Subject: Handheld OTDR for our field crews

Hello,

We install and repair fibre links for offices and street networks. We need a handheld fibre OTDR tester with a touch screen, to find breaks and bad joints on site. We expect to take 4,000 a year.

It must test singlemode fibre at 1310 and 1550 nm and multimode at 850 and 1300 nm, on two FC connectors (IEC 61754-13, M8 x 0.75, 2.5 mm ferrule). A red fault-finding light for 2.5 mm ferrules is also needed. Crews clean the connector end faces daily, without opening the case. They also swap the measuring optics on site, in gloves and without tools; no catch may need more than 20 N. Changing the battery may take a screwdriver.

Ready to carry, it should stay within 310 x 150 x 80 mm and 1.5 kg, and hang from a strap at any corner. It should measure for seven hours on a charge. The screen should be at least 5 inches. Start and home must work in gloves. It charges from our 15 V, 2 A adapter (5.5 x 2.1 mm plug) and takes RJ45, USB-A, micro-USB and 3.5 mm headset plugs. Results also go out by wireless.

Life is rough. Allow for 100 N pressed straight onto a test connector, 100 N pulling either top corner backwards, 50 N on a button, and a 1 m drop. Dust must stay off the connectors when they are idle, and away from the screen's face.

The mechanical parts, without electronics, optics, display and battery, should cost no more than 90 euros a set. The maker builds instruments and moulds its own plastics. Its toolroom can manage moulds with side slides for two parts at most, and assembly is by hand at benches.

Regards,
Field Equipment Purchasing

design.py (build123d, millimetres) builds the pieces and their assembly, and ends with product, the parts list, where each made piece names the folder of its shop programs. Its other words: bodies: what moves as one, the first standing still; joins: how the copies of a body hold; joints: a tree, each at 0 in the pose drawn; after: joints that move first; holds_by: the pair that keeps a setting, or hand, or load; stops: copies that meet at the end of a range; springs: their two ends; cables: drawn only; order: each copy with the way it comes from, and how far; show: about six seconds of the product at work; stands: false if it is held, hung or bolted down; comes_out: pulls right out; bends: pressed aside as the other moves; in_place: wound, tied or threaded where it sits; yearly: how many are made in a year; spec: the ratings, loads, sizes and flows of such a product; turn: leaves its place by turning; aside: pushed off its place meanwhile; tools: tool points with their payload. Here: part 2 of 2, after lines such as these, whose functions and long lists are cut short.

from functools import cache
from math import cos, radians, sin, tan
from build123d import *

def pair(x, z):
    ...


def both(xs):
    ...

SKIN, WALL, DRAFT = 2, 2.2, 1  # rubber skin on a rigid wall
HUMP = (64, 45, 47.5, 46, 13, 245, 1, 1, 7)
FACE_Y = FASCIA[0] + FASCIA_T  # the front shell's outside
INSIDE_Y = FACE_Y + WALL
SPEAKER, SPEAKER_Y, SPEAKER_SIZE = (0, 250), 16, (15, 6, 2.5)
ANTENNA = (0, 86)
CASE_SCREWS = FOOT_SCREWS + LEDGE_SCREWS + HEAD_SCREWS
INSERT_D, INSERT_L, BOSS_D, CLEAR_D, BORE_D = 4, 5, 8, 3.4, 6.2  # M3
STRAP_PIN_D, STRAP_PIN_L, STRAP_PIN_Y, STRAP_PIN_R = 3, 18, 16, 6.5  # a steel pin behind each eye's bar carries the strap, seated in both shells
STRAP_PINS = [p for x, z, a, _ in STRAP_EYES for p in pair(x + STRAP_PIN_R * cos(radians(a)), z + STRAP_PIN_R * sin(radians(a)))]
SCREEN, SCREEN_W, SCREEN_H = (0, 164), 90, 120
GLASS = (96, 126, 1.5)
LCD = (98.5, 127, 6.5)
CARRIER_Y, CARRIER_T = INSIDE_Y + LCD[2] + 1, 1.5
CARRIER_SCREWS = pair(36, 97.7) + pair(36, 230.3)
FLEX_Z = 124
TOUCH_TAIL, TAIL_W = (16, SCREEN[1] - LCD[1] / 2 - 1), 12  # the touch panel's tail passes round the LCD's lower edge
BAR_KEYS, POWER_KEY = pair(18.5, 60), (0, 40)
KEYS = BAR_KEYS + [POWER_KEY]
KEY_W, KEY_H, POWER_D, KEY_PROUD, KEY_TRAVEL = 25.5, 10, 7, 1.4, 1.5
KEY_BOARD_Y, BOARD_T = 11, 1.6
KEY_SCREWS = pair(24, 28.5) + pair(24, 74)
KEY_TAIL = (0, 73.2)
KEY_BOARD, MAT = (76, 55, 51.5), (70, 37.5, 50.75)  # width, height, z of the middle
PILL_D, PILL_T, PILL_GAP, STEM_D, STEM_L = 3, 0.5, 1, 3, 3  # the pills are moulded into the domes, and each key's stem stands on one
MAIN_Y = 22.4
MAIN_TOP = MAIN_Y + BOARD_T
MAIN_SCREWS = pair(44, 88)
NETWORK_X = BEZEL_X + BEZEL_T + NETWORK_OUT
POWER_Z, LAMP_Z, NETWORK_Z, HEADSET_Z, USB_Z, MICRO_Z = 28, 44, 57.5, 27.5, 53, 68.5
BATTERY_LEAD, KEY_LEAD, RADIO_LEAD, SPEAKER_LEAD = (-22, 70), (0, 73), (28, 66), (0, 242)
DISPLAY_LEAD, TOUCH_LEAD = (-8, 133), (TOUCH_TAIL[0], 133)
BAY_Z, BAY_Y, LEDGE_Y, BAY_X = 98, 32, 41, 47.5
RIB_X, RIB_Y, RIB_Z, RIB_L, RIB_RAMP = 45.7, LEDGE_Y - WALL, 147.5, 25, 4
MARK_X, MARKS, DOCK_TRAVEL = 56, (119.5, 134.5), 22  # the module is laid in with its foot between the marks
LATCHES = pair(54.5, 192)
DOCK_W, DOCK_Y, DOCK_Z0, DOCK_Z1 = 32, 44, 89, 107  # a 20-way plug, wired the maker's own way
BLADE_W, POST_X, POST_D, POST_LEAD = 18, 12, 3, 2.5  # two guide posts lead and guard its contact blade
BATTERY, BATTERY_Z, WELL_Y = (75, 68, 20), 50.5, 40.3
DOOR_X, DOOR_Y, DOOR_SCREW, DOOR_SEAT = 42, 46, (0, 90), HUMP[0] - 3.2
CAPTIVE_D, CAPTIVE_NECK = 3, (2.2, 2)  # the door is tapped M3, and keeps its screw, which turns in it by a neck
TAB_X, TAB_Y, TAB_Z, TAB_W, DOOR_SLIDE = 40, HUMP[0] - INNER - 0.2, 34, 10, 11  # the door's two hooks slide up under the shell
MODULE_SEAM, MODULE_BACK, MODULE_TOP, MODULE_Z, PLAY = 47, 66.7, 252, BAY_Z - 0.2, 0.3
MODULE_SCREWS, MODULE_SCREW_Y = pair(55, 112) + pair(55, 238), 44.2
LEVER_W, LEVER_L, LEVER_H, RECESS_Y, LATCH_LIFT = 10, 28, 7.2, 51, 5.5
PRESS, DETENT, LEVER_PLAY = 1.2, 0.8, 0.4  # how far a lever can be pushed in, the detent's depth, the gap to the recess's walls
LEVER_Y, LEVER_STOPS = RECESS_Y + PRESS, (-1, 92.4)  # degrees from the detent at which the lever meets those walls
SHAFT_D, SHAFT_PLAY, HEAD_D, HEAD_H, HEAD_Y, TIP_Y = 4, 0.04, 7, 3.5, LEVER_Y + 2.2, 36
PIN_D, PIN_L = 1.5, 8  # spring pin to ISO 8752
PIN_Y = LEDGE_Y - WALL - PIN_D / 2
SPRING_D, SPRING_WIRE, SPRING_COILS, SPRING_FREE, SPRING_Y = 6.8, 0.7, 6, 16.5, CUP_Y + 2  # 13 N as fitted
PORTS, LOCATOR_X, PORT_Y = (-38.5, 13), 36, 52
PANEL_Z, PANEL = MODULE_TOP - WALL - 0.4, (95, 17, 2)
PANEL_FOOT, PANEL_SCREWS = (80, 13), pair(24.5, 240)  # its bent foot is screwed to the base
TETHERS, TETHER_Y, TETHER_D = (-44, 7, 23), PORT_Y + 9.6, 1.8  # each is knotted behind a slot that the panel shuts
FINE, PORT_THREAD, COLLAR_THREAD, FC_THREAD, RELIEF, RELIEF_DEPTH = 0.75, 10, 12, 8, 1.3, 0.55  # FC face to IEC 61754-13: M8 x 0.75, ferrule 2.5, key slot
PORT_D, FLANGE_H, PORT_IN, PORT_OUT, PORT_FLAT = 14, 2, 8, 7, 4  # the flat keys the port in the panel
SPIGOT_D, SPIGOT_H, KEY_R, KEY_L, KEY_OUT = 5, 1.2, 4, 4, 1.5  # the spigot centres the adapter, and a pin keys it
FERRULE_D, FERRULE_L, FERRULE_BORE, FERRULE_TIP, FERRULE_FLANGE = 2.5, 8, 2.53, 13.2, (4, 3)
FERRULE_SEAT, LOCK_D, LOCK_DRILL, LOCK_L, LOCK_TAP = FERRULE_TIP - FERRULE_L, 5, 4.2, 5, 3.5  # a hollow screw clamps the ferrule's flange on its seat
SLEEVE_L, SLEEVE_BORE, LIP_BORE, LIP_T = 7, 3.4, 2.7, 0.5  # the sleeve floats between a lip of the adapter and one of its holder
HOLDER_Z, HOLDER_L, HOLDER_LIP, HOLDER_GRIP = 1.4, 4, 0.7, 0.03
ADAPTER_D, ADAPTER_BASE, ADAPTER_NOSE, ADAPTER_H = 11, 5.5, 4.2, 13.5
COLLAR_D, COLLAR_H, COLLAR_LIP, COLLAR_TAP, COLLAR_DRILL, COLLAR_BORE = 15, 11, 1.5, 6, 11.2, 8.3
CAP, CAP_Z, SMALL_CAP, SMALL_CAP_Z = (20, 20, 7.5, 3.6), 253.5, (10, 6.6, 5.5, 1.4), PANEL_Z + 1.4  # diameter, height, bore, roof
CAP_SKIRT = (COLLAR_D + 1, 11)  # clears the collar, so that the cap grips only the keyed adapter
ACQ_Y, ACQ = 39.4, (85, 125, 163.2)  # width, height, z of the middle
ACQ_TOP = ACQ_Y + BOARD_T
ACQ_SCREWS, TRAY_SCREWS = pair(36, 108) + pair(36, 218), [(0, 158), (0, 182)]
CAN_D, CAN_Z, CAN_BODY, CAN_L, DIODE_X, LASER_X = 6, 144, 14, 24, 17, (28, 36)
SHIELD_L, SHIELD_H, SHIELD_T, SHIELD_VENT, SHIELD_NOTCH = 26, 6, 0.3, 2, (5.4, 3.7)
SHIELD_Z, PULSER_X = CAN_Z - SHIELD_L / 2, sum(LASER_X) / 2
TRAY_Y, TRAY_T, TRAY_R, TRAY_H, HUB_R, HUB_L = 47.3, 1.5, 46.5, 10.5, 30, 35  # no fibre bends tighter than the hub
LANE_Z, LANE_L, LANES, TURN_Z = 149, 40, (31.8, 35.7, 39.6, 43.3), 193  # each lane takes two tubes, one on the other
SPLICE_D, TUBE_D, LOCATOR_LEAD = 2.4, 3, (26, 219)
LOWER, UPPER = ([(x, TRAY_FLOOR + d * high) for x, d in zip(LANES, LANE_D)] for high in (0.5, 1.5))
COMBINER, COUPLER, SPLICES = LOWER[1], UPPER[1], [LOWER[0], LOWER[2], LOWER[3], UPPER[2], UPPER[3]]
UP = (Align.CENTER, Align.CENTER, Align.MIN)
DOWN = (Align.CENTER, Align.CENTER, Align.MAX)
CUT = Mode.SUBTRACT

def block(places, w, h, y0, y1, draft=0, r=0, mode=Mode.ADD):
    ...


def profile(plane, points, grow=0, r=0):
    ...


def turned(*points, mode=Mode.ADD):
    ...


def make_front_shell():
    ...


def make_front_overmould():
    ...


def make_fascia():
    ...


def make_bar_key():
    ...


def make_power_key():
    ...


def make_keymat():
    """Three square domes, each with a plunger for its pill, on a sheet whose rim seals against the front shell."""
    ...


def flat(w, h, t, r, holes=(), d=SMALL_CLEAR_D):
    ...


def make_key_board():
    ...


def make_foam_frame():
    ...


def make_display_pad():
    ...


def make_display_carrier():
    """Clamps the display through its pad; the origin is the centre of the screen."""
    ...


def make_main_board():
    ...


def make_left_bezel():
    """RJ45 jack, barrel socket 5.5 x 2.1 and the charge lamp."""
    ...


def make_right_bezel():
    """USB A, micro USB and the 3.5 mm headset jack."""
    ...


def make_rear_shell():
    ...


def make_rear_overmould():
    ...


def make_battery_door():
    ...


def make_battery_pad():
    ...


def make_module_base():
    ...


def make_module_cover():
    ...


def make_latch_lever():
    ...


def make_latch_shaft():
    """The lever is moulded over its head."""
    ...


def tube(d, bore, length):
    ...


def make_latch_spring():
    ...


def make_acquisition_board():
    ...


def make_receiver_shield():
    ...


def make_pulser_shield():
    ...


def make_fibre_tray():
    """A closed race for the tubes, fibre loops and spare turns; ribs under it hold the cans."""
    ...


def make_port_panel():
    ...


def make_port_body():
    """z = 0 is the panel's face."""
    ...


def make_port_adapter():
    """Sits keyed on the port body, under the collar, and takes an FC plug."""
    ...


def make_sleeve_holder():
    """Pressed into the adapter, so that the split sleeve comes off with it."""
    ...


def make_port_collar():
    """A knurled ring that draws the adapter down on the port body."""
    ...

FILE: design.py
def rubber_cap(d, h, bore, roof, skirt=None):
    with BuildPart() as cap:
        Cylinder(d / 2, h, align=UP)
        fillet(cap.edges().sort_by(Axis.Z)[-1], d / 10)
        Cylinder(bore / 2 + 0.4, h - roof, align=UP, mode=CUT)
        with PolarLocations(bore / 2 + 0.4, 4):  # these ribs grip the port
            Box(0.8, bore / 8, h - roof, align=UP)
        if skirt:
            Cylinder(skirt[0] / 2, skirt[1], align=UP, mode=CUT)
        turned((0, h), (1.5, h), (1.5, h + 1.6), (2, h + 1.6), (2, h + 2.6), (1.5, h + 3.1), (0, h + 3.1))  # the tether's stud
    return cap.part


def make_dust_cap():
    return rubber_cap(*CAP, CAP_SKIRT)


def make_locator_cap():
    return rubber_cap(*SMALL_CAP)

# Bought parts
def screw(d, length, head, height, tip=0.4, slotted=False):
    with BuildPart() as piece:
        turned((0, -length), (d / 2 - min(tip, 0.4 * d), -length), (d / 2, tip - length), (d / 2, 0), (head / 2, 0), (head / 2, 0.55 * height), (0.32 * head, height), (0, height))
        with Locations((0, 0, height)):
            Box(head if slotted else d, 0.25 * d, 0.9 * height, mode=CUT)
            if not slotted:
                Box(0.25 * d, d, 0.9 * height, mode=CUT)
    return piece.part


def make_insert():
    with BuildPart() as insert:
        turned((1.5, 0), (INSERT_D / 2, 0), (INSERT_D / 2, -INSERT_L), (1.5, -INSERT_L))
    return insert.part


def make_door_screw():
    d, length = CAPTIVE_NECK
    with BuildPart() as piece:
        add(screw(3, 6, 6, 1.8, slotted=True))
        turned((d / 2, 0), (2, 0), (2, -length), (d / 2, -length), mode=CUT)
    return piece.part


def dowel(d, length):
    with BuildPart() as pin:
        Cylinder(d / 2, length, align=UP)
        chamfer(pin.edges().filter_by(GeomType.CIRCLE), d / 10)
    return pin.part


def spring_pin(length):
    with BuildPart() as pin:
        add(dowel(PIN_D, length))
        Cylinder(PIN_D / 2 - 0.3, length, align=UP, mode=CUT)
        Box(0.18, PIN_D, length, align=(Align.CENTER, Align.MAX, Align.MIN), mode=CUT)
    return pin.part


def make_ferrule():
    with BuildPart() as ferrule:
        Cylinder(FERRULE_D / 2, FERRULE_L, align=UP)
        Cylinder(FERRULE_FLANGE[0] / 2, FERRULE_FLANGE[1], align=DOWN)
    return ferrule.part


def make_ferrule_screw():
    with BuildPart() as piece:
        with BuildSketch():
            Circle(LOCK_D / 2)
            RegularPolygon(LOCK_D / 4, 6, major_radius=False, mode=CUT)
        extrude(amount=-LOCK_L)
    return piece.part


def make_panel_nut():
    with BuildPart() as nut:
        with BuildSketch():
            RegularPolygon(6, 6, major_radius=False)
            Circle(PORT_THREAD / 2, mode=CUT)
        extrude(amount=2)
    return nut.part


def make_speaker():
    w, h, t = SPEAKER_SIZE
    with BuildPart() as speaker:
        Box(w, h, t, align=DOWN)
        Box(w - 2, h - 2, 0.4, align=DOWN, mode=CUT)
    return speaker.part


def make_network_jack():
    """RJ45 jack, latch toward the board: opening 11.9 x 6.8 with latch slots of 6.3 and 4.06; its face is x = 0."""
    side = (Align.MIN, Align.CENTER, Align.MIN)
    with BuildPart() as jack:
        Box(17.8, 15.4, 13.4, align=side)
        for x, w, z, h in ((0, 11.9, 4.6, 6.8), (0, 6.3, 3, 1.6), (0, 4.06, 1.4, 1.6), (2.4, 6.3, 1.4, 1.6)):
            with Locations((x, 0, z)):
                Box(11 - x, w, h, align=side, mode=CUT)
    return jack.part


def make_docking_plug():
    face, tip = MODULE_Z - 0.4, DOCK_Z1 - POST_LEAD
    with BuildPart() as plug:
        block([(0, (DOCK_Z0 + face) / 2)], DOCK_W, face - DOCK_Z0, MAIN_TOP, DOCK_Y + 4)
        block([(0, (DOCK_Z0 + DOCK_Z1) / 2)], DOCK_W, DOCK_Z1 - DOCK_Z0, MAIN_TOP, BAY_Y - 0.2)
        block([(0, (face + tip) / 2)], BLADE_W, tip - face, DOCK_Y - 0.8, DOCK_Y + 0.8)
        with Locations((-POST_X, DOCK_Y, face), (POST_X, DOCK_Y, face)):
            Cylinder(POST_D / 2, DOCK_Z1 - face, align=UP)
        ends = plug.faces().filter_by(Axis.Z).filter_by_position(Axis.Y, BAY_Y + 8, 50).group_by(Axis.Z)
        chamfer(ends[-1].edges() + ends[-2].edges(), 0.6)
    return plug.part


def make_docking_socket():
    with BuildPart() as socket:
        block([(0, MODULE_Z + 5.5)], DOCK_W - 2, 10, ACQ_TOP, MODULE_SEAM - 0.1)
        block([(0, MODULE_Z + 4)], BLADE_W + 0.3, 7.4, DOCK_Y - 0.85, DOCK_Y + 0.85, mode=CUT)
        with Locations((-POST_X, DOCK_Y, MODULE_Z), (POST_X, DOCK_Y, MODULE_Z)):
            Cylinder(POST_D / 2 + 0.05, DOCK_Z1 + 0.5 - MODULE_Z, align=UP, mode=CUT)
        chamfer(socket.faces().sort_by(Axis.Z)[0].inner_wires().edges(), 0.6)
    return socket.part


def make_pigtailed_can():
    """A coaxial laser or photodiode with its boot; three leads bend down to the board."""
    with BuildPart() as can:
        turned((0, 0), (CAN_D / 2, 0), (CAN_D / 2, CAN_BODY - 1), (2, CAN_BODY), (0.8, CAN_L), (0, CAN_L))
        lead = [(0.25, 0), (0.25, -2.5), (0.5 - CAN_D / 2, -2.5), (0.5 - CAN_D / 2, -4), (-CAN_D / 2, -4), (-CAN_D / 2, -2), (-0.25, -2), (-0.25, 0)]
        for x in (-2, 0, 2):
            extrude(profile(Plane.YZ.offset(x), lead), 0.25, both=True)
    return can.part


def make_fault_locator():
    """Red laser behind a universal port for 2.5 mm ferrules."""
    a, r = PORT_THREAD / 2, FERRULE_D / 2
    with BuildPart() as locator:
        turned((0, -20), (4.2, -20), (4.2, -7), (a, -7), (a, 0), (6, 0), (6, 1.2), (3, 1.2), (3, 6.4), (r, 6.4), (r, -2), (0, -2))
    return locator.part


def make_battery():
    with BuildPart() as pack:
        Box(*BATTERY, align=UP)
        fillet(pack.edges().filter_by(Axis.Y), 6)
    return pack.part

def front(place, y, spin=0):
    """At that place and depth, with the piece's z toward the user."""
    return Pos(place[0], y, place[1]) * Rot(90, 0, 0) * Rot(0, 0, spin)


def back(place, y, spin=0):
    return Pos(place[0], y, place[1]) * Rot(-90, 0, 0) * Rot(0, 0, spin)


if __name__ == "__main__":
    insert = make_insert()
    small_screw, tray_screw = screw(2.2, 6.5, 4.2, 1.8, 1.75), screw(2.2, 9.5, 4.2, 1.8, 1.75)
    case_screw, module_screw = screw(3, 10, 5.6, 2.4), screw(3, 8, 5.6, 2.4)
    bar_key, pill, can, optic = make_bar_key(), tube(PILL_D, 0, PILL_T), make_pigtailed_can(), tube(TUBE_D, 0, LANE_L)
    lever, shaft, spring, pin = make_latch_lever(), make_latch_shaft(), make_latch_spring(), spring_pin(PIN_L)
    port, adapter, cap, nut = make_port_body(), make_port_adapter(), make_dust_cap(), make_panel_nut()
    splice, sleeve = tube(SPLICE_D, 0, LANE_L), tube(3.2, FERRULE_D, SLEEVE_L)
    adapter_z = PANEL_Z + PORT_OUT
    assembly = Compound(children=[
        Location() * make_front_shell(),  # Front shell-1
        Location() * make_front_overmould(),  # Front overmould-1
        Location() * make_fascia(),  # Fascia-1
        front(SCREEN, FACE_Y + 1) * make_foam_frame(),  # Foam frame-1
        front(SCREEN, INSIDE_Y) * flat(*GLASS, 2),  # Touch panel-1
        back(SCREEN, INSIDE_Y) * flat(*LCD, 0.5),  # LCD-1
        front(SCREEN, CARRIER_Y) * make_display_pad(),  # Display pad-1
        front(SCREEN, CARRIER_Y + CARRIER_T) * make_display_carrier(),  # Display carrier-1
        front(BAR_KEYS[0], FACE_Y) * bar_key,  # Home key-1
        front(BAR_KEYS[1], FACE_Y) * bar_key,  # Test key-1
        front(POWER_KEY, FACE_Y) * make_power_key(),  # Power key-1
        *[front(p, KEY_BOARD_Y - PILL_GAP) * pill for p in KEYS],  # Carbon pill
        front((0, MAT[2]), KEY_BOARD_Y) * make_keymat(),  # Keymat-1
        front((0, KEY_BOARD[2]), KEY_BOARD_Y + BOARD_T) * make_key_board(),  # Key board-1
        front(SPEAKER, SPEAKER_Y) * make_speaker(),  # Speaker-1
        back(ANTENNA, INSIDE_Y) * flat(40, 8, 0.3, 1),  # Antenna-1
        back((0, 0), MAIN_Y) * make_main_board(),  # Main board-1
        back((-NETWORK_X, NETWORK_Z), MAIN_TOP) * make_network_jack(),  # Network jack-1
        Location() * make_docking_plug(),  # Docking plug-1
        Location() * make_left_bezel(),  # Left bezel-1
        Location() * make_right_bezel(),  # Right bezel-1
        *[back(p, STRAP_PIN_Y) * dowel(STRAP_PIN_D, STRAP_PIN_L) for p in STRAP_PINS],  # Strap pin
        Location() * make_rear_shell(),  # Rear shell-1
        Location() * make_rear_overmould(),  # Rear overmould-1
        *[back(p, MAIN_TOP + 2.5) * case_screw for p in CASE_SCREWS],  # Case screw
        back((0, BATTERY_Z), WELL_Y) * make_battery(),  # Battery-1
        front((0, BATTERY_Z), HUMP[0] - SKIN) * make_battery_pad(),  # Battery pad-1
        Location() * make_battery_door(),  # Battery door-1
        back(DOOR_SCREW, DOOR_SEAT + 1.4, 45) * make_door_screw(),  # Door screw-1
        *[back(p, MAIN_Y) * insert for p in CASE_SCREWS],  # Insert
        back(DOOR_SCREW, DOOR_SEAT) * insert,  # Insert
        *[front(p, MODULE_SEAM) * insert for p in MODULE_SCREWS],  # Insert
        *[back(p, CARRIER_Y + CARRIER_T) * small_screw for p in CARRIER_SCREWS],  # Board screw
        *[back(p, KEY_BOARD_Y + BOARD_T) * small_screw for p in KEY_SCREWS],  # Board screw
        *[back(p, MAIN_TOP) * small_screw for p in MAIN_SCREWS],  # Board screw
        *[back(p, ACQ_TOP) * small_screw for p in ACQ_SCREWS],  # Board screw
        *[back(p, ACQ_Y + PANEL[2]) * small_screw for p in PANEL_SCREWS],  # Board screw
        Location() * make_module_base(),  # Module base-1
        Location() * make_module_cover(),  # Module cover-1
        *[front(p, MODULE_SCREW_Y) * module_screw for p in MODULE_SCREWS],  # Module screw
        back((0, ACQ[2]), ACQ_Y) * make_acquisition_board(),  # Acquisition board-1
        Location() * make_docking_socket(),  # Docking socket-1
        front((0, SHIELD_Z), ACQ_TOP + SHIELD_H) * make_receiver_shield(),  # Receiver shield-1
        *[front(p, ACQ_TOP + SHIELD_H) * make_pulser_shield() for p in pair(PULSER_X, SHIELD_Z)],  # Pulser shield
        *[Pos(x, ACQ_TOP + CAN_D / 2, CAN_Z) * can for x in both(LASER_X)],  # Laser
        *[Pos(x, ACQ_TOP + CAN_D / 2, CAN_Z) * can for x in both([DIODE_X])],
        Location() * make_fibre_tray(),  # Fibre tray-1
        *[back(p, ACQ_TOP + 3) * tray_screw for p in TRAY_SCREWS],  # Tray screw
        *[Pos(x, y, LANE_Z) * splice for lane in SPLICES for x, y in pair(*lane)],  # Splice sleeve
        *[Pos(x, y, LANE_Z) * optic for x, y in pair(*COMBINER)],  # Combiner
        *[Pos(x, y, LANE_Z) * optic for x, y in pair(*COUPLER)],  # Coupler
        Pos(0, PORT_Y, PANEL_Z - PANEL[2]) * make_port_panel(),  # Port panel-1
        *[Pos(x, PORT_Y, PANEL_Z) * port for x in PORTS],  # Port body
        Pos(LOCATOR_X, PORT_Y, PANEL_Z) * make_fault_locator(),  # Fault locator-1
        *[Pos(x, PORT_Y, PANEL_Z - PANEL[2]) * Rot(180, 0, 30) * nut for x in (*PORTS, LOCATOR_X)],  # Panel nut
        *[Pos(x, PORT_Y, PANEL_Z + FERRULE_SEAT) * make_ferrule() for x in PORTS],  # Ferrule
        *[Pos(x, PORT_Y, PANEL_Z + FERRULE_SEAT - FERRULE_FLANGE[1]) * make_ferrule_screw() for x in PORTS],  # Ferrule screw
        *[Pos(x, PORT_Y, adapter_z) * adapter for x in PORTS],  # Port adapter
        *[Pos(x, PORT_Y, adapter_z + HOLDER_Z + HOLDER_LIP) * sleeve for x in PORTS],  # Split sleeve
        *[Pos(x, PORT_Y, adapter_z + HOLDER_Z) * make_sleeve_holder() for x in PORTS],  # Sleeve holder
        *[Pos(x, PORT_Y + KEY_R, adapter_z - KEY_OUT) * spring_pin(KEY_L) for x in PORTS],  # Key pin
        *[Pos(x, PORT_Y, adapter_z + ADAPTER_BASE + COLLAR_LIP - COLLAR_H) * make_port_collar() for x in PORTS],  # Port collar
        *[Pos(x, PORT_Y, CAP_Z) * cap for x in PORTS],  # Dust cap
        Pos(LOCATOR_X, PORT_Y, SMALL_CAP_Z) * make_locator_cap(),  # Locator cap-1
        *[back(p, LEVER_Y) * lever for p in LATCHES],  # Latch lever
        *[back(p, HEAD_Y) * shaft for p in LATCHES],  # Latch shaft
        *[back(p, SPRING_Y) * spring for p in LATCHES],  # Latch spring
        *[Pos(x - PIN_L / 2, PIN_Y, z) * Rot(0, 90, 0) * pin for x, z in LATCHES],  # Cross pin
    ])


YELLOW, BLUE, BLACK = "#f8c53c plastic", "#45536f plastic", "#2a2827 plastic"
IN, OUT, TOP, LOW = [0, 1, 0], [0, -1, 0], [0, 0, 1], [0, 0, -1]
SIDES = (("left", -1, 1), ("right", 1, 2))
KEY_NAMES, LATCH = ("Home", "Test", "Power"), ("Latch lever", "Latch shaft", "Cross pin")
SHIELDS, CANS = ["Receiver shield-1", "Pulser shield-1", "Pulser shield-2"], ["Laser-1", "Laser-2", "Laser-3", "Laser-4", "Photodiode-1", "Photodiode-2"]
CAPS = [("singlemode cap", "Dust cap-1", "Port adapter-1"), ("multimode cap", "Dust cap-2", "Port adapter-2"), ("locator cap", "Locator cap-1", "Fault locator-1")]


def made(name, material, finish, folder=None, **more):
    return {name: {"folder": folder or name.lower().replace(" ", "_"), "material": material, "finish": finish, **more}}


def bought(name, what, material, finish, grams, **more):
    return {name: {"bought": what, "material": material, "finish": finish, "grams": grams, **more}}


def thread(male, d, z0, z1, pitch=FINE):
    return {"male": male, "d": d, "pitch": pitch, "from": [0, 0, z0], "to": [0, 0, z1]}


def copies(name, last, first=1):
    return [f"{name}-{n}" for n in range(first, last + 1)]


def put(names, way, travel=40):
    return {"put": [names] if isinstance(names, str) else names, "from": way, "travel": travel}


def lead(d, finish, body, *stations):
    return {"d": d, "finish": finish, "through": [[body, list(at), way] for at, way in stations]}


def fibre(*stations):
    return lead(0.9, "yellow plastic", "module", *stations)


def half_turn(a, b, z, way):
    """Stations from (x, y) a to b: over the top of the tray (way 1) or round its foot (-1)."""
    middle, r = (a[0] + b[0]) / 2, (a[0] - b[0]) / 2
    return [((middle + r * cos(t), b[1] + (a[1] - b[1]) * (1 - n / 4) ** 4, z + way * abs(r) * sin(t)), [-r * sin(t), 0, way * abs(r) * cos(t)]) for n in range(5) for t in [radians(45 * n)]]


def channel(s, port_x):
    """Two lasers, spliced to a combiner, spliced to a coupler, The splices lie on the far side."""
    end, axis = LANE_Z + LANE_L, ACQ_TOP + CAN_D / 2
    combiner, coupler, run = ((s * x, y) for x, y in (COMBINER, COUPLER, UPPER[0]))
    link, laser_1, diode, laser_2, port = ((-s * x, y) for x, y in SPLICES)
    return [*[fibre(((s * x, axis, CAN_Z + CAN_L), TOP), *half_turn((s * x, TRAY_Y + 0.5), lane, TURN_Z, 1), ((*lane, end), LOW)) for x, lane in zip((DIODE_X, *LASER_X), (diode, laser_1, laser_2))],
            *[fibre(*half_turn(a, b, end, 1)) for a, b in ((combiner, link), (coupler, port))],
            *[fibre(*half_turn(a, b, LANE_Z, -1)) for a, b in ((laser_1, combiner), (laser_2, combiner), (link, coupler), (diode, coupler))],
            fibre(*half_turn(port, run, LANE_Z, -1), ((*run, end), TOP), ((port_x, PORT_Y, PANEL_Z - PORT_IN), TOP), ((port_x, PORT_Y, PANEL_Z + FERRULE_SEAT - FERRULE_FLANGE[1]), TOP))]


def tether(n, x, z, way, reach, drop):
    """From a cap's stud, in a bow long enough to lift the cap off, to its slot in the module's top wall."""
    return {"d": TETHER_D, "finish": "black rubber", "through": [[CAPS[n][0], [x + way[0] * 1.5, PORT_Y + way[1] * 1.5, z], [*way, 0.3]],
            ["module", [x + way[0] * reach, PORT_Y + way[1] * reach, z - drop], LOW], *[["module", [TETHERS[n], TETHER_Y, MODULE_TOP - deep], LOW] for deep in (0, 4)]]}


def battery_lead(side, colour):
    """A loop under the well lets the pack come out far enough to be unplugged."""
    (x, z), y = BATTERY_LEAD, WELL_Y - 6
    return lead(1.5, colour, "frame", ((x + 10 - side, WELL_Y, z - 6), OUT), ((x + 10 - side, y, z - 20), LOW), ((x + 5, y, z - 33 - side), [-1, 0, 0]),
                ((x + side, y, z - 12), TOP), ((x + side, MAIN_TOP + 1, z), OUT))


def ribbon(x, *stations):
    """Stations are (y, z, direction)."""
    return [lead(1, "#b5651d plastic", "frame", *(((x + n, y, z), way) for y, z, way in stations)) for n in (-1, 0, 1)]


product = {
    "name": "Handheld fibre OTDR tester",
    "yearly": 4000,
    "stands": False,
    "pieces": {
        **made("Front shell", "PC-ABS V0", BLUE), **made("Front overmould", "TPE", YELLOW),
        **made("Rear shell", "PC-ABS V0", BLUE), **made("Rear overmould", "TPE", YELLOW),
        **made("Fascia", "PC-ABS V0", BLUE),
        **made("Battery door", "PC-ABS V0", YELLOW, threads=[{"male": False, "d": CAPTIVE_D, "pitch": 0.5, "from": [0, DOOR_SEAT, DOOR_SCREW[1]], "to": [0, DOOR_SEAT + 1.4, DOOR_SCREW[1]]}]),
        **made("Home key", "PC", "#4a6a93 plastic", "bar_key"), **made("Test key", "PC", "#dfe2e8 plastic", "bar_key"),
        **made("Power key", "PC", "#4fbf94 plastic"), **made("Keymat", "silicone", "#cfd2d4 rubber"),
        **made("Foam frame", "foam", "black foam"), **made("Display pad", "foam", "black foam"), **made("Battery pad", "foam", "black foam"),
        **made("Display carrier", "aluminium 5052-H32", "aluminium"),
        **made("Key board", "FR4", "green"), **made("Main board", "FR4", "green"), **made("Acquisition board", "FR4", "green"),
        **made("Left bezel", "PC-ABS V0", BLACK), **made("Right bezel", "PC-ABS V0", BLACK),
        **made("Module base", "PC-ABS V0", YELLOW), **made("Module cover", "PC-ABS V0", YELLOW), **made("Latch lever", "PC-ABS V0", YELLOW),
        **made("Latch shaft", "stainless steel 303", "stainless steel"), **made("Latch spring", "stainless steel 304", "stainless steel"),
        **made("Receiver shield", "nickel silver", "nickel"), **made("Pulser shield", "nickel silver", "nickel"), **made("Fibre tray", "PC-ABS V0", BLACK),
        **made("Port panel", "aluminium 5052-H32", "#f8c53c paint"),
        **made("Dust cap", "rubber EPDM", "black rubber"), **made("Locator cap", "rubber EPDM", "black rubber"),
        **made("Port body", "stainless steel 303", "stainless steel",
               threads=[thread(True, PORT_THREAD, -RELIEF, -PORT_IN), thread(True, COLLAR_THREAD, FLANGE_H + RELIEF, PORT_OUT), thread(False, LOCK_D, -PORT_IN, LOCK_TAP, 0.8)]),
        **made("Port adapter", "brass C360", "nickel", threads=[thread(True, FC_THREAD, ADAPTER_H - ADAPTER_NOSE, ADAPTER_H)]),
        **made("Port collar", "brass C360", "nickel", threads=[thread(False, COLLAR_THREAD, 0, COLLAR_TAP)]), **made("Sleeve holder", "brass C360", "brass"),
        **bought("Touch panel", "capacitive touch panel 5.7 in, 3.3 V 0.05 W", "glass", "clear", 45),
        **bought("LCD", "colour LCD 5.7 in 480 x 640 with LED backlight, 5 V 1.2 W", "glass and steel", "#e6ebe8 plastic", 135),
        **bought("Carbon pill", "carbon contact pill 3 x 0.5", "carbon", "black", 0.01),
        **bought("Speaker", "miniature speaker 15 x 6 x 2.5, 8 ohm, 0.5 W", "zinc steel", "zinc steel", 0.8),
        **bought("Antenna", "self-adhesive flex antenna 2.4 and 5 GHz, 40 x 8", "polyimide", "black", 0.5),
        **bought("Network jack", "RJ45 jack 8P8C for boards, tab down", "PBT", "black plastic", 3),
        **bought("Docking plug", "right-angle docking plug 20-way with guide posts, long earth and short sense contacts, 1 A a contact, float 1", "PBT", "black plastic", 9),
        **bought("Docking socket", "right-angle docking socket 20-way, 1 A a contact", "PBT", "black plastic", 3),
        **bought("Battery", "lithium-ion battery pack 7.2 V 7 Ah with protection board and thermistor", "lithium-ion cells in a plastic case", "black plastic", 215),
        # Each laser has one of the four wavelengths, and the optics of one port are singlemode, those of the other multimode; each kind is listed once
        **bought("Laser", "pigtailed pulsed laser diode, coaxial (850, 1300, 1310 or 1550 nm), 0.02 W", "stainless steel", "stainless steel", 4),
        **bought("Photodiode", "pigtailed InGaAs avalanche photodiode, coaxial, 800 to 1700 nm, 50 V", "stainless steel", "stainless steel", 4),
        **bought("Splice sleeve", "fusion splice sleeve 2.4 x 40", "polyolefin", "clear", 0.3),
        **bought("Combiner", "fibre wavelength combiner in a steel tube 3 x 40", "stainless steel", "stainless steel", 1.5),
        **bought("Coupler", "fused fibre coupler 50:50 in a steel tube 3 x 40", "stainless steel", "stainless steel", 1.5),
        **bought("Ferrule", "zirconia ferrule 2.5 in a steel flange 4 x 3, polished, with its pigtail", "zirconia ceramic", "white", 0.5),
        **bought("Ferrule screw", "hollow lock screw M5x5, hexagon 2.5 right through", "stainless steel", "stainless steel", 0.5, threads=[thread(True, LOCK_D, 0, -LOCK_L, 0.8)]),
        **bought("Split sleeve", "zirconia split sleeve 2.5 x 7", "zirconia ceramic", "white", 0.2),
        **bought("Fault locator", "red laser module 650 nm 1 mW, 3.3 V 0.1 W, with 2.5 mm port", "brass", "nickel", 11, threads=[thread(True, PORT_THREAD, 0, -7)]),
        **bought("Panel nut", "thin panel nut M10x0.75, hexagon 12, 2 thick, brass", "brass", "nickel", 0.88, threads=[thread(False, PORT_THREAD, 0, 2)]),
        **bought("Door screw", "captive slotted pan head screw M3x6, with a neck", "stainless steel", "stainless steel", 0.7, threads=[thread(True, 3, -CAPTIVE_NECK[1], -6, 0.5)]),
        # The M3 screws have a locking patch, and the panel nuts and ferrule screws are set with threadlocker
        "Case screw": {"bought": "ISO7045 M3x10", "finish": "blackened steel"}, "Module screw": {"bought": "ISO7045 M3x8"},
        "Board screw": {"bought": "TAPPING 2.2x6.5"}, "Tray screw": {"bought": "TAPPING 2.2x9.5"},
        "Insert": {"bought": "INSERT M3x5"}, "Strap pin": {"bought": "ISO2338 3x18"},
        **bought("Key pin", "slotted spring pin ISO 8752 1.5 x 4, stainless", "stainless steel", "stainless steel", 0.033, flexible=True),
        **bought("Cross pin", "slotted spring pin ISO 8752 1.5 x 8, heavy duty, 1.58 kN", "spring steel", "oiled spring steel", 0.066, flexible=True),
    },
    "bodies": {
        "frame": ["Front shell-1"],
        **{k.lower(): [f"{k} key-1"] for k in KEY_NAMES},
        "module": ["Module base-1", "Module cover-1", "Acquisition board-1", "Docking socket-1", "Fibre tray-1", "Port panel-1", "Fault locator-1",
                   *copies("Insert", 11, 8), *copies("Board screw", 16, 11), "Receiver shield-1",
                   *[c for name, n in (("Module screw", 4), ("Pulser shield", 2), ("Laser", 4), ("Photodiode", 2), ("Tray screw", 2), ("Splice sleeve", 10), ("Combiner", 2), ("Coupler", 2),
                                       ("Port body", 2), ("Panel nut", 3), ("Ferrule", 2), ("Ferrule screw", 2), ("Split sleeve", 2), ("Sleeve holder", 2), ("Key pin", 2),
                                       ("Port adapter", 2), ("Port collar", 2), ("Latch spring", 2)) for c in copies(name, n)]],
        **{f"{side} latch": [f"{piece}-{n}" for piece in LATCH] for side, _, n in SIDES},
        **{body: [cap] for body, cap, _ in CAPS},
    },

    "joins": [[a, b, how] for how, hosts in {
        "overmould": {"Front shell-1": ["Front overmould-1"], "Rear shell-1": ["Rear overmould-1"], **{pill: ["Keymat-1"] for pill in copies("Carbon pill", 3)},
                      **{f"Latch shaft-{n}": [f"Latch lever-{n}"] for n in (1, 2)}},
        "glue": {"Front shell-1": ["Fascia-1", "Speaker-1", "Antenna-1"], "Foam frame-1": ["Fascia-1", "Touch panel-1"], "Display carrier-1": ["Display pad-1"], "Battery door-1": ["Battery pad-1"],
                 "LCD-1": ["Touch panel-1"], "Fibre tray-1": copies("Splice sleeve", 10) + copies("Combiner", 2) + copies("Coupler", 2)},
        # Holders and spring pins are pressed in cold; the inserts are melted in with a hot tip
        "press": {"Front shell-1": copies("Insert", 6), "Rear shell-1": ["Insert-7"], "Module cover-1": copies("Insert", 11, 8),
                  **{f"Latch shaft-{n}": [f"Cross pin-{n}"] for n in (1, 2)}, **{f"Port adapter-{n}": [f"Sleeve holder-{n}", f"Key pin-{n}"] for n in (1, 2)}},
        "solder": {"Main board-1": ["Network jack-1", "Docking plug-1"], "Acquisition board-1": ["Docking socket-1", *SHIELDS, *CANS]},
    }.items() for b, guests in hosts.items() for a in guests],
    "joints": [
        *[{"name": k.lower(), "type": "slide", "on": "frame", "moves": k.lower(), "at": [x, FACE_Y, z], "axis": IN, "range": [0, KEY_TRAVEL]} for k, (x, z) in zip(KEY_NAMES, KEYS)],
        # Latched, the two shafts hold the module; unlatched, the hand does, and may lift it off after DOCK_TRAVEL instead of sliding it right out
        {"name": "dock", "type": "slide", "on": "frame", "moves": "module", "at": [0, LEDGE_Y, RIB_Z], "axis": TOP, "range": [0, 165], "comes_out": True, "holds_by": "hand",
         "after": {f"{side} latch.{move}": v for side, s, _ in SIDES for move, v in (("slide", LATCH_LIFT), ("turn", -90 * s))}},
        # A latch rides in over its detent as it turns, and lifts only at the quarter turn, where the keyhole then stops it turning; both stand in one "after"
        *[{"name": f"{side} latch", "type": "turn-slide", "on": "module", "moves": f"{side} latch", "at": [x, RECESS_Y, z], "axis": IN,
           "range": {"turn": sorted(-s * a for a in LEVER_STOPS), "slide": [-PRESS, LATCH_LIFT]}, "after": {f"{side} latch.slide": -DETENT, f"{side} latch.turn": -90 * s},
           "holds_by": [f"Cross pin-{n}", "Rear shell-1"]} for (side, s, n), (x, z) in zip(SIDES, LATCHES)],
        *[{"name": body, "type": "slide", "on": "module", "moves": body, "at": [x, PORT_Y, CAP_Z], "axis": TOP, "range": [0, lift], "comes_out": True, "holds_by": [cap, seat]}
          for (body, cap, seat), x, lift in zip(CAPS, (*PORTS, LOCATOR_X), (20, 20, 10))],
    ],
    "stops": [
        *[{"joint": k.lower(), "at": at, "between": [f"{k} key-1", other]} for k in KEY_NAMES for at, other in ((0, "Fascia-1"), (KEY_TRAVEL, "Front shell-1"))],
        {"joint": "dock", "at": 0, "between": ["Module base-1", "Rear shell-1"]},
        *[{"joint": f"{side} latch.{move}", "at": at, "between": [f"{piece}-{n}", other]} for side, s, n in SIDES
          for move, at, piece, other in (*(("turn", -s * a, "Latch lever", "Module cover-1") for a in LEVER_STOPS),
                                         ("slide", -PRESS, "Latch lever", "Module cover-1"), ("slide", LATCH_LIFT, "Cross pin", "Module cover-1"))],
    ],
    "bends": [["Keymat-1", f"{k} key-1"] for k in KEY_NAMES],
    "springs": [{"copy": f"Latch spring-{n}", "from": ["module", [x, SPRING_Y, z]], "to": [f"{side} latch", [x, HEAD_Y, z]]} for (side, _, n), (x, z) in zip(SIDES, LATCHES)],
    "cables": [
        *channel(-1, PORTS[0]), *channel(1, PORTS[1]),
        tether(0, PORTS[0], CAP_Z + CAP[1] + 1, (-0.35, 0.95), 22, 8), tether(1, PORTS[1], CAP_Z + CAP[1] + 1, (0, 1), 21, 8),
        tether(2, LOCATOR_X, SMALL_CAP_Z + SMALL_CAP[1] + 1, (-0.8, 0.6), 16, -1),
        *ribbon(DISPLAY_LEAD[0], (INSIDE_Y + LCD[2], FLEX_Z, IN), (MAIN_Y, FLEX_Z, IN), (MAIN_TOP + 1.2, DISPLAY_LEAD[1], TOP)),
        *ribbon(TOUCH_TAIL[0], (INSIDE_Y - 1, SCREEN[1] - GLASS[1] / 2, LOW), (INSIDE_Y + 1, TOUCH_TAIL[1], IN), (CARRIER_Y + CARRIER_T, TOUCH_TAIL[1], IN), (MAIN_Y - 4, FLEX_Z - 10, TOP),
                (MAIN_Y, FLEX_Z, IN), (MAIN_TOP + 1.2, TOUCH_LEAD[1], TOP)),
        *ribbon(KEY_TAIL[0], (KEY_BOARD_Y - 1, KEY_TAIL[1], TOP), (KEY_BOARD_Y + 3, 81.5, IN), (MAIN_Y, 80, IN), (MAIN_TOP + 1.2, KEY_LEAD[1], LOW)),
        lead(1.1, "black rubber", "frame", ((9, INSIDE_Y + 0.3, ANTENNA[1]), IN), ((9, MAIN_Y, 80), IN), ((18, MAIN_TOP + 8, 73), [1, 0, -1]), ((RADIO_LEAD[0], MAIN_TOP + 2, RADIO_LEAD[1]), OUT)),
        *[lead(0.7, colour, "frame", ((x, SPEAKER_Y + SPEAKER_SIZE[2], SPEAKER[1]), IN), ((x, MAIN_TOP + 1, SPEAKER[1] - 0.5), [0, 1, -1]), ((x / 2, MAIN_TOP + 1.5, SPEAKER_LEAD[1] - 1), LOW))
          for x, colour in ((-1, "red plastic"), (1, "black plastic"))],
        *[battery_lead(x, colour) for x, colour in ((-2, "red plastic"), (0, "white plastic"), (2, "black plastic"))],
        *[lead(0.7, colour, "module", ((LOCATOR_X + x, PORT_Y, PANEL_Z - 20), LOW), ((LOCATOR_X - 5 + x, TRAY_Y - 2, LOCATOR_LEAD[1] + 7), [-1, -1, 0]),
               ((LOCATOR_LEAD[0] + x / 2, ACQ_TOP + 1.5, LOCATOR_LEAD[1] + 2), LOW), ((LOCATOR_LEAD[0] + x / 2, ACQ_TOP + 1.5, LOCATOR_LEAD[1] - 1), LOW)) for x, colour in ((-1, "red plastic"), (1, "black plastic"))],
    ],
    "order": [
        {"group": "main board", "steps": [{"put": ["Main board-1"]}, put(["Network jack-1", "Docking plug-1"], IN)]},
        {"group": "back", "steps": [{"put": ["Rear shell-1"]}, {"put": ["Rear overmould-1"], "in_place": "poured"}, put("Insert-7", IN)]},
        {"group": "door", "steps": [{"put": ["Battery door-1"]}, put("Battery pad-1", OUT)]},
        {"group": "display", "steps": [{"put": ["LCD-1"]}, put("Touch panel-1", OUT)]},
        {"group": "keymat", "steps": [{"put": ["Keymat-1"]}, put(copies("Carbon pill", 3), IN)]},
        {"group": "mainframe", "steps": [
            {"put": ["Front shell-1"]}, {"put": ["Front overmould-1"], "in_place": "poured"},
            put(copies("Insert", 6), IN), put([f"{k} key-1" for k in KEY_NAMES], OUT), put("Fascia-1", OUT), put("Foam frame-1", IN), put("@display", IN), put("Display pad-1", IN),
            put("Display carrier-1", IN), put(copies("Board screw", 4), IN),
            put("@keymat", IN), put("Key board-1", IN), put(copies("Board screw", 8, 5), IN),
            put(["Speaker-1", "Antenna-1"], IN), put("@main board", IN), put(copies("Board screw", 10, 9), IN), put("Left bezel-1", [-1, 0, 0]), put("Right bezel-1", [1, 0, 0]),
            put(copies("Strap pin", 4), IN), put("@back", IN, 50), put(copies("Case screw", 6), IN, 60), put("Battery-1", IN), {"put": ["@door"], "path": [[0, 0, -DOOR_SLIDE], [0, 40, 0]]}, put("Door screw-1", IN)]},
        {"group": "ports", "steps": [{"put": ["Port panel-1"]}, put([*copies("Port body", 2), "Fault locator-1"], TOP), put(copies("Panel nut", 3), LOW),
                                     put(copies("Ferrule", 2), LOW), put(copies("Ferrule screw", 2), LOW)]},
        {"group": "acquisition", "steps": [{"put": ["Acquisition board-1"]}, put(["Docking socket-1", *CANS], IN), put(SHIELDS, IN)]},
        {"group": "cover", "steps": [{"put": ["Module cover-1"]}, put(copies("Insert", 11, 8), OUT)]},
        *[{"group": f"{side} lever", "steps": [{"put": [f"Latch shaft-{n}"]}, put(f"Latch lever-{n}", IN)]} for side, _, n in SIDES],
        *[{"group": f"{side} adapter", "steps": [{"put": [f"Port adapter-{n}"]}, *(put(f"{piece}-{n}", LOW) for piece in ("Split sleeve", "Sleeve holder", "Key pin"))]} for side, _, n in SIDES],
        {"put": ["Module base-1"]}, put("@acquisition", IN), put(copies("Board screw", 14, 11), IN), put("Fibre tray-1", IN), put(copies("Tray screw", 2), IN),
        put("@ports", IN), put(copies("Board screw", 16, 15), IN),
        put(copies("Splice sleeve", 6) + copies("Combiner", 2), IN), put(copies("Splice sleeve", 10, 7) + copies("Coupler", 2), IN), put("@cover", IN), put(copies("Module screw", 4), OUT),
        *[put(f"@{side} adapter", TOP) for side, _, _ in SIDES], put(copies("Port collar", 2), TOP), put([cap for _, cap, _ in CAPS], TOP),
        # With its levers turned out, the cover lifts off again with both latches in it
        put(copies("Latch spring", 2), IN), *[step for side, s, n in SIDES for step in (put(f"@{side} lever", IN), put(f"Cross pin-{n}", [s, 0, 0]))],
        # It is the module that is laid on the mainframe, with both latches turned out and lifted; they are then pushed in and turned
        {"put": ["@mainframe"], "path": [[0, 0, -DOCK_TRAVEL], [0, -40, 0]], "aside": {f"{piece}-{n}": [0, LATCH_LIFT, 0] for piece in LATCH for n in (1, 2)}},
    ],
    "show": [
        {"move": {"power": KEY_TRAVEL}, "seconds": 0.3}, {"move": {"power": 0}, "seconds": 0.3}, {"light": True, "seconds": 0.4},
        {"move": {"multimode cap": 20}, "seconds": 0.8}, {"move": {"test": KEY_TRAVEL}, "seconds": 0.3}, {"move": {"test": 0}, "seconds": 0.3},
        {"move": {"left latch.slide": -DETENT, "right latch.slide": -DETENT}, "seconds": 0.1},
        {"move": {"left latch.turn": 90, "right latch.turn": -90}, "seconds": 0.8}, {"move": {"left latch.slide": LATCH_LIFT, "right latch.slide": LATCH_LIFT}, "seconds": 0.3},
        {"move": {"dock": DOCK_TRAVEL}, "seconds": 1},
    ],
    "spec": {
        "size": [133.3, 66.7, 279.4], "grams": 1280, "volts": 7.2, "watts": 6, "run_hours": 8,  # while measuring, from a pack of 50 Wh
        "loads": [{"on": "Port adapter-1", "newtons": 100, "way": LOW}, {"on": "Module cover-1", "newtons": 100, "way": IN, "at": [58, 52, 275]}, {"joint": "test", "newtons": 50}],
        "mates": [["Network jack-1", "RJ45 jack"], ["Port adapter-1", "M8x0.75"]],
        "swap": {"pull": TOP, "grip": "Module cover-1", "release": "left latch", "tools": False},  # both latches must be turned
    },
}
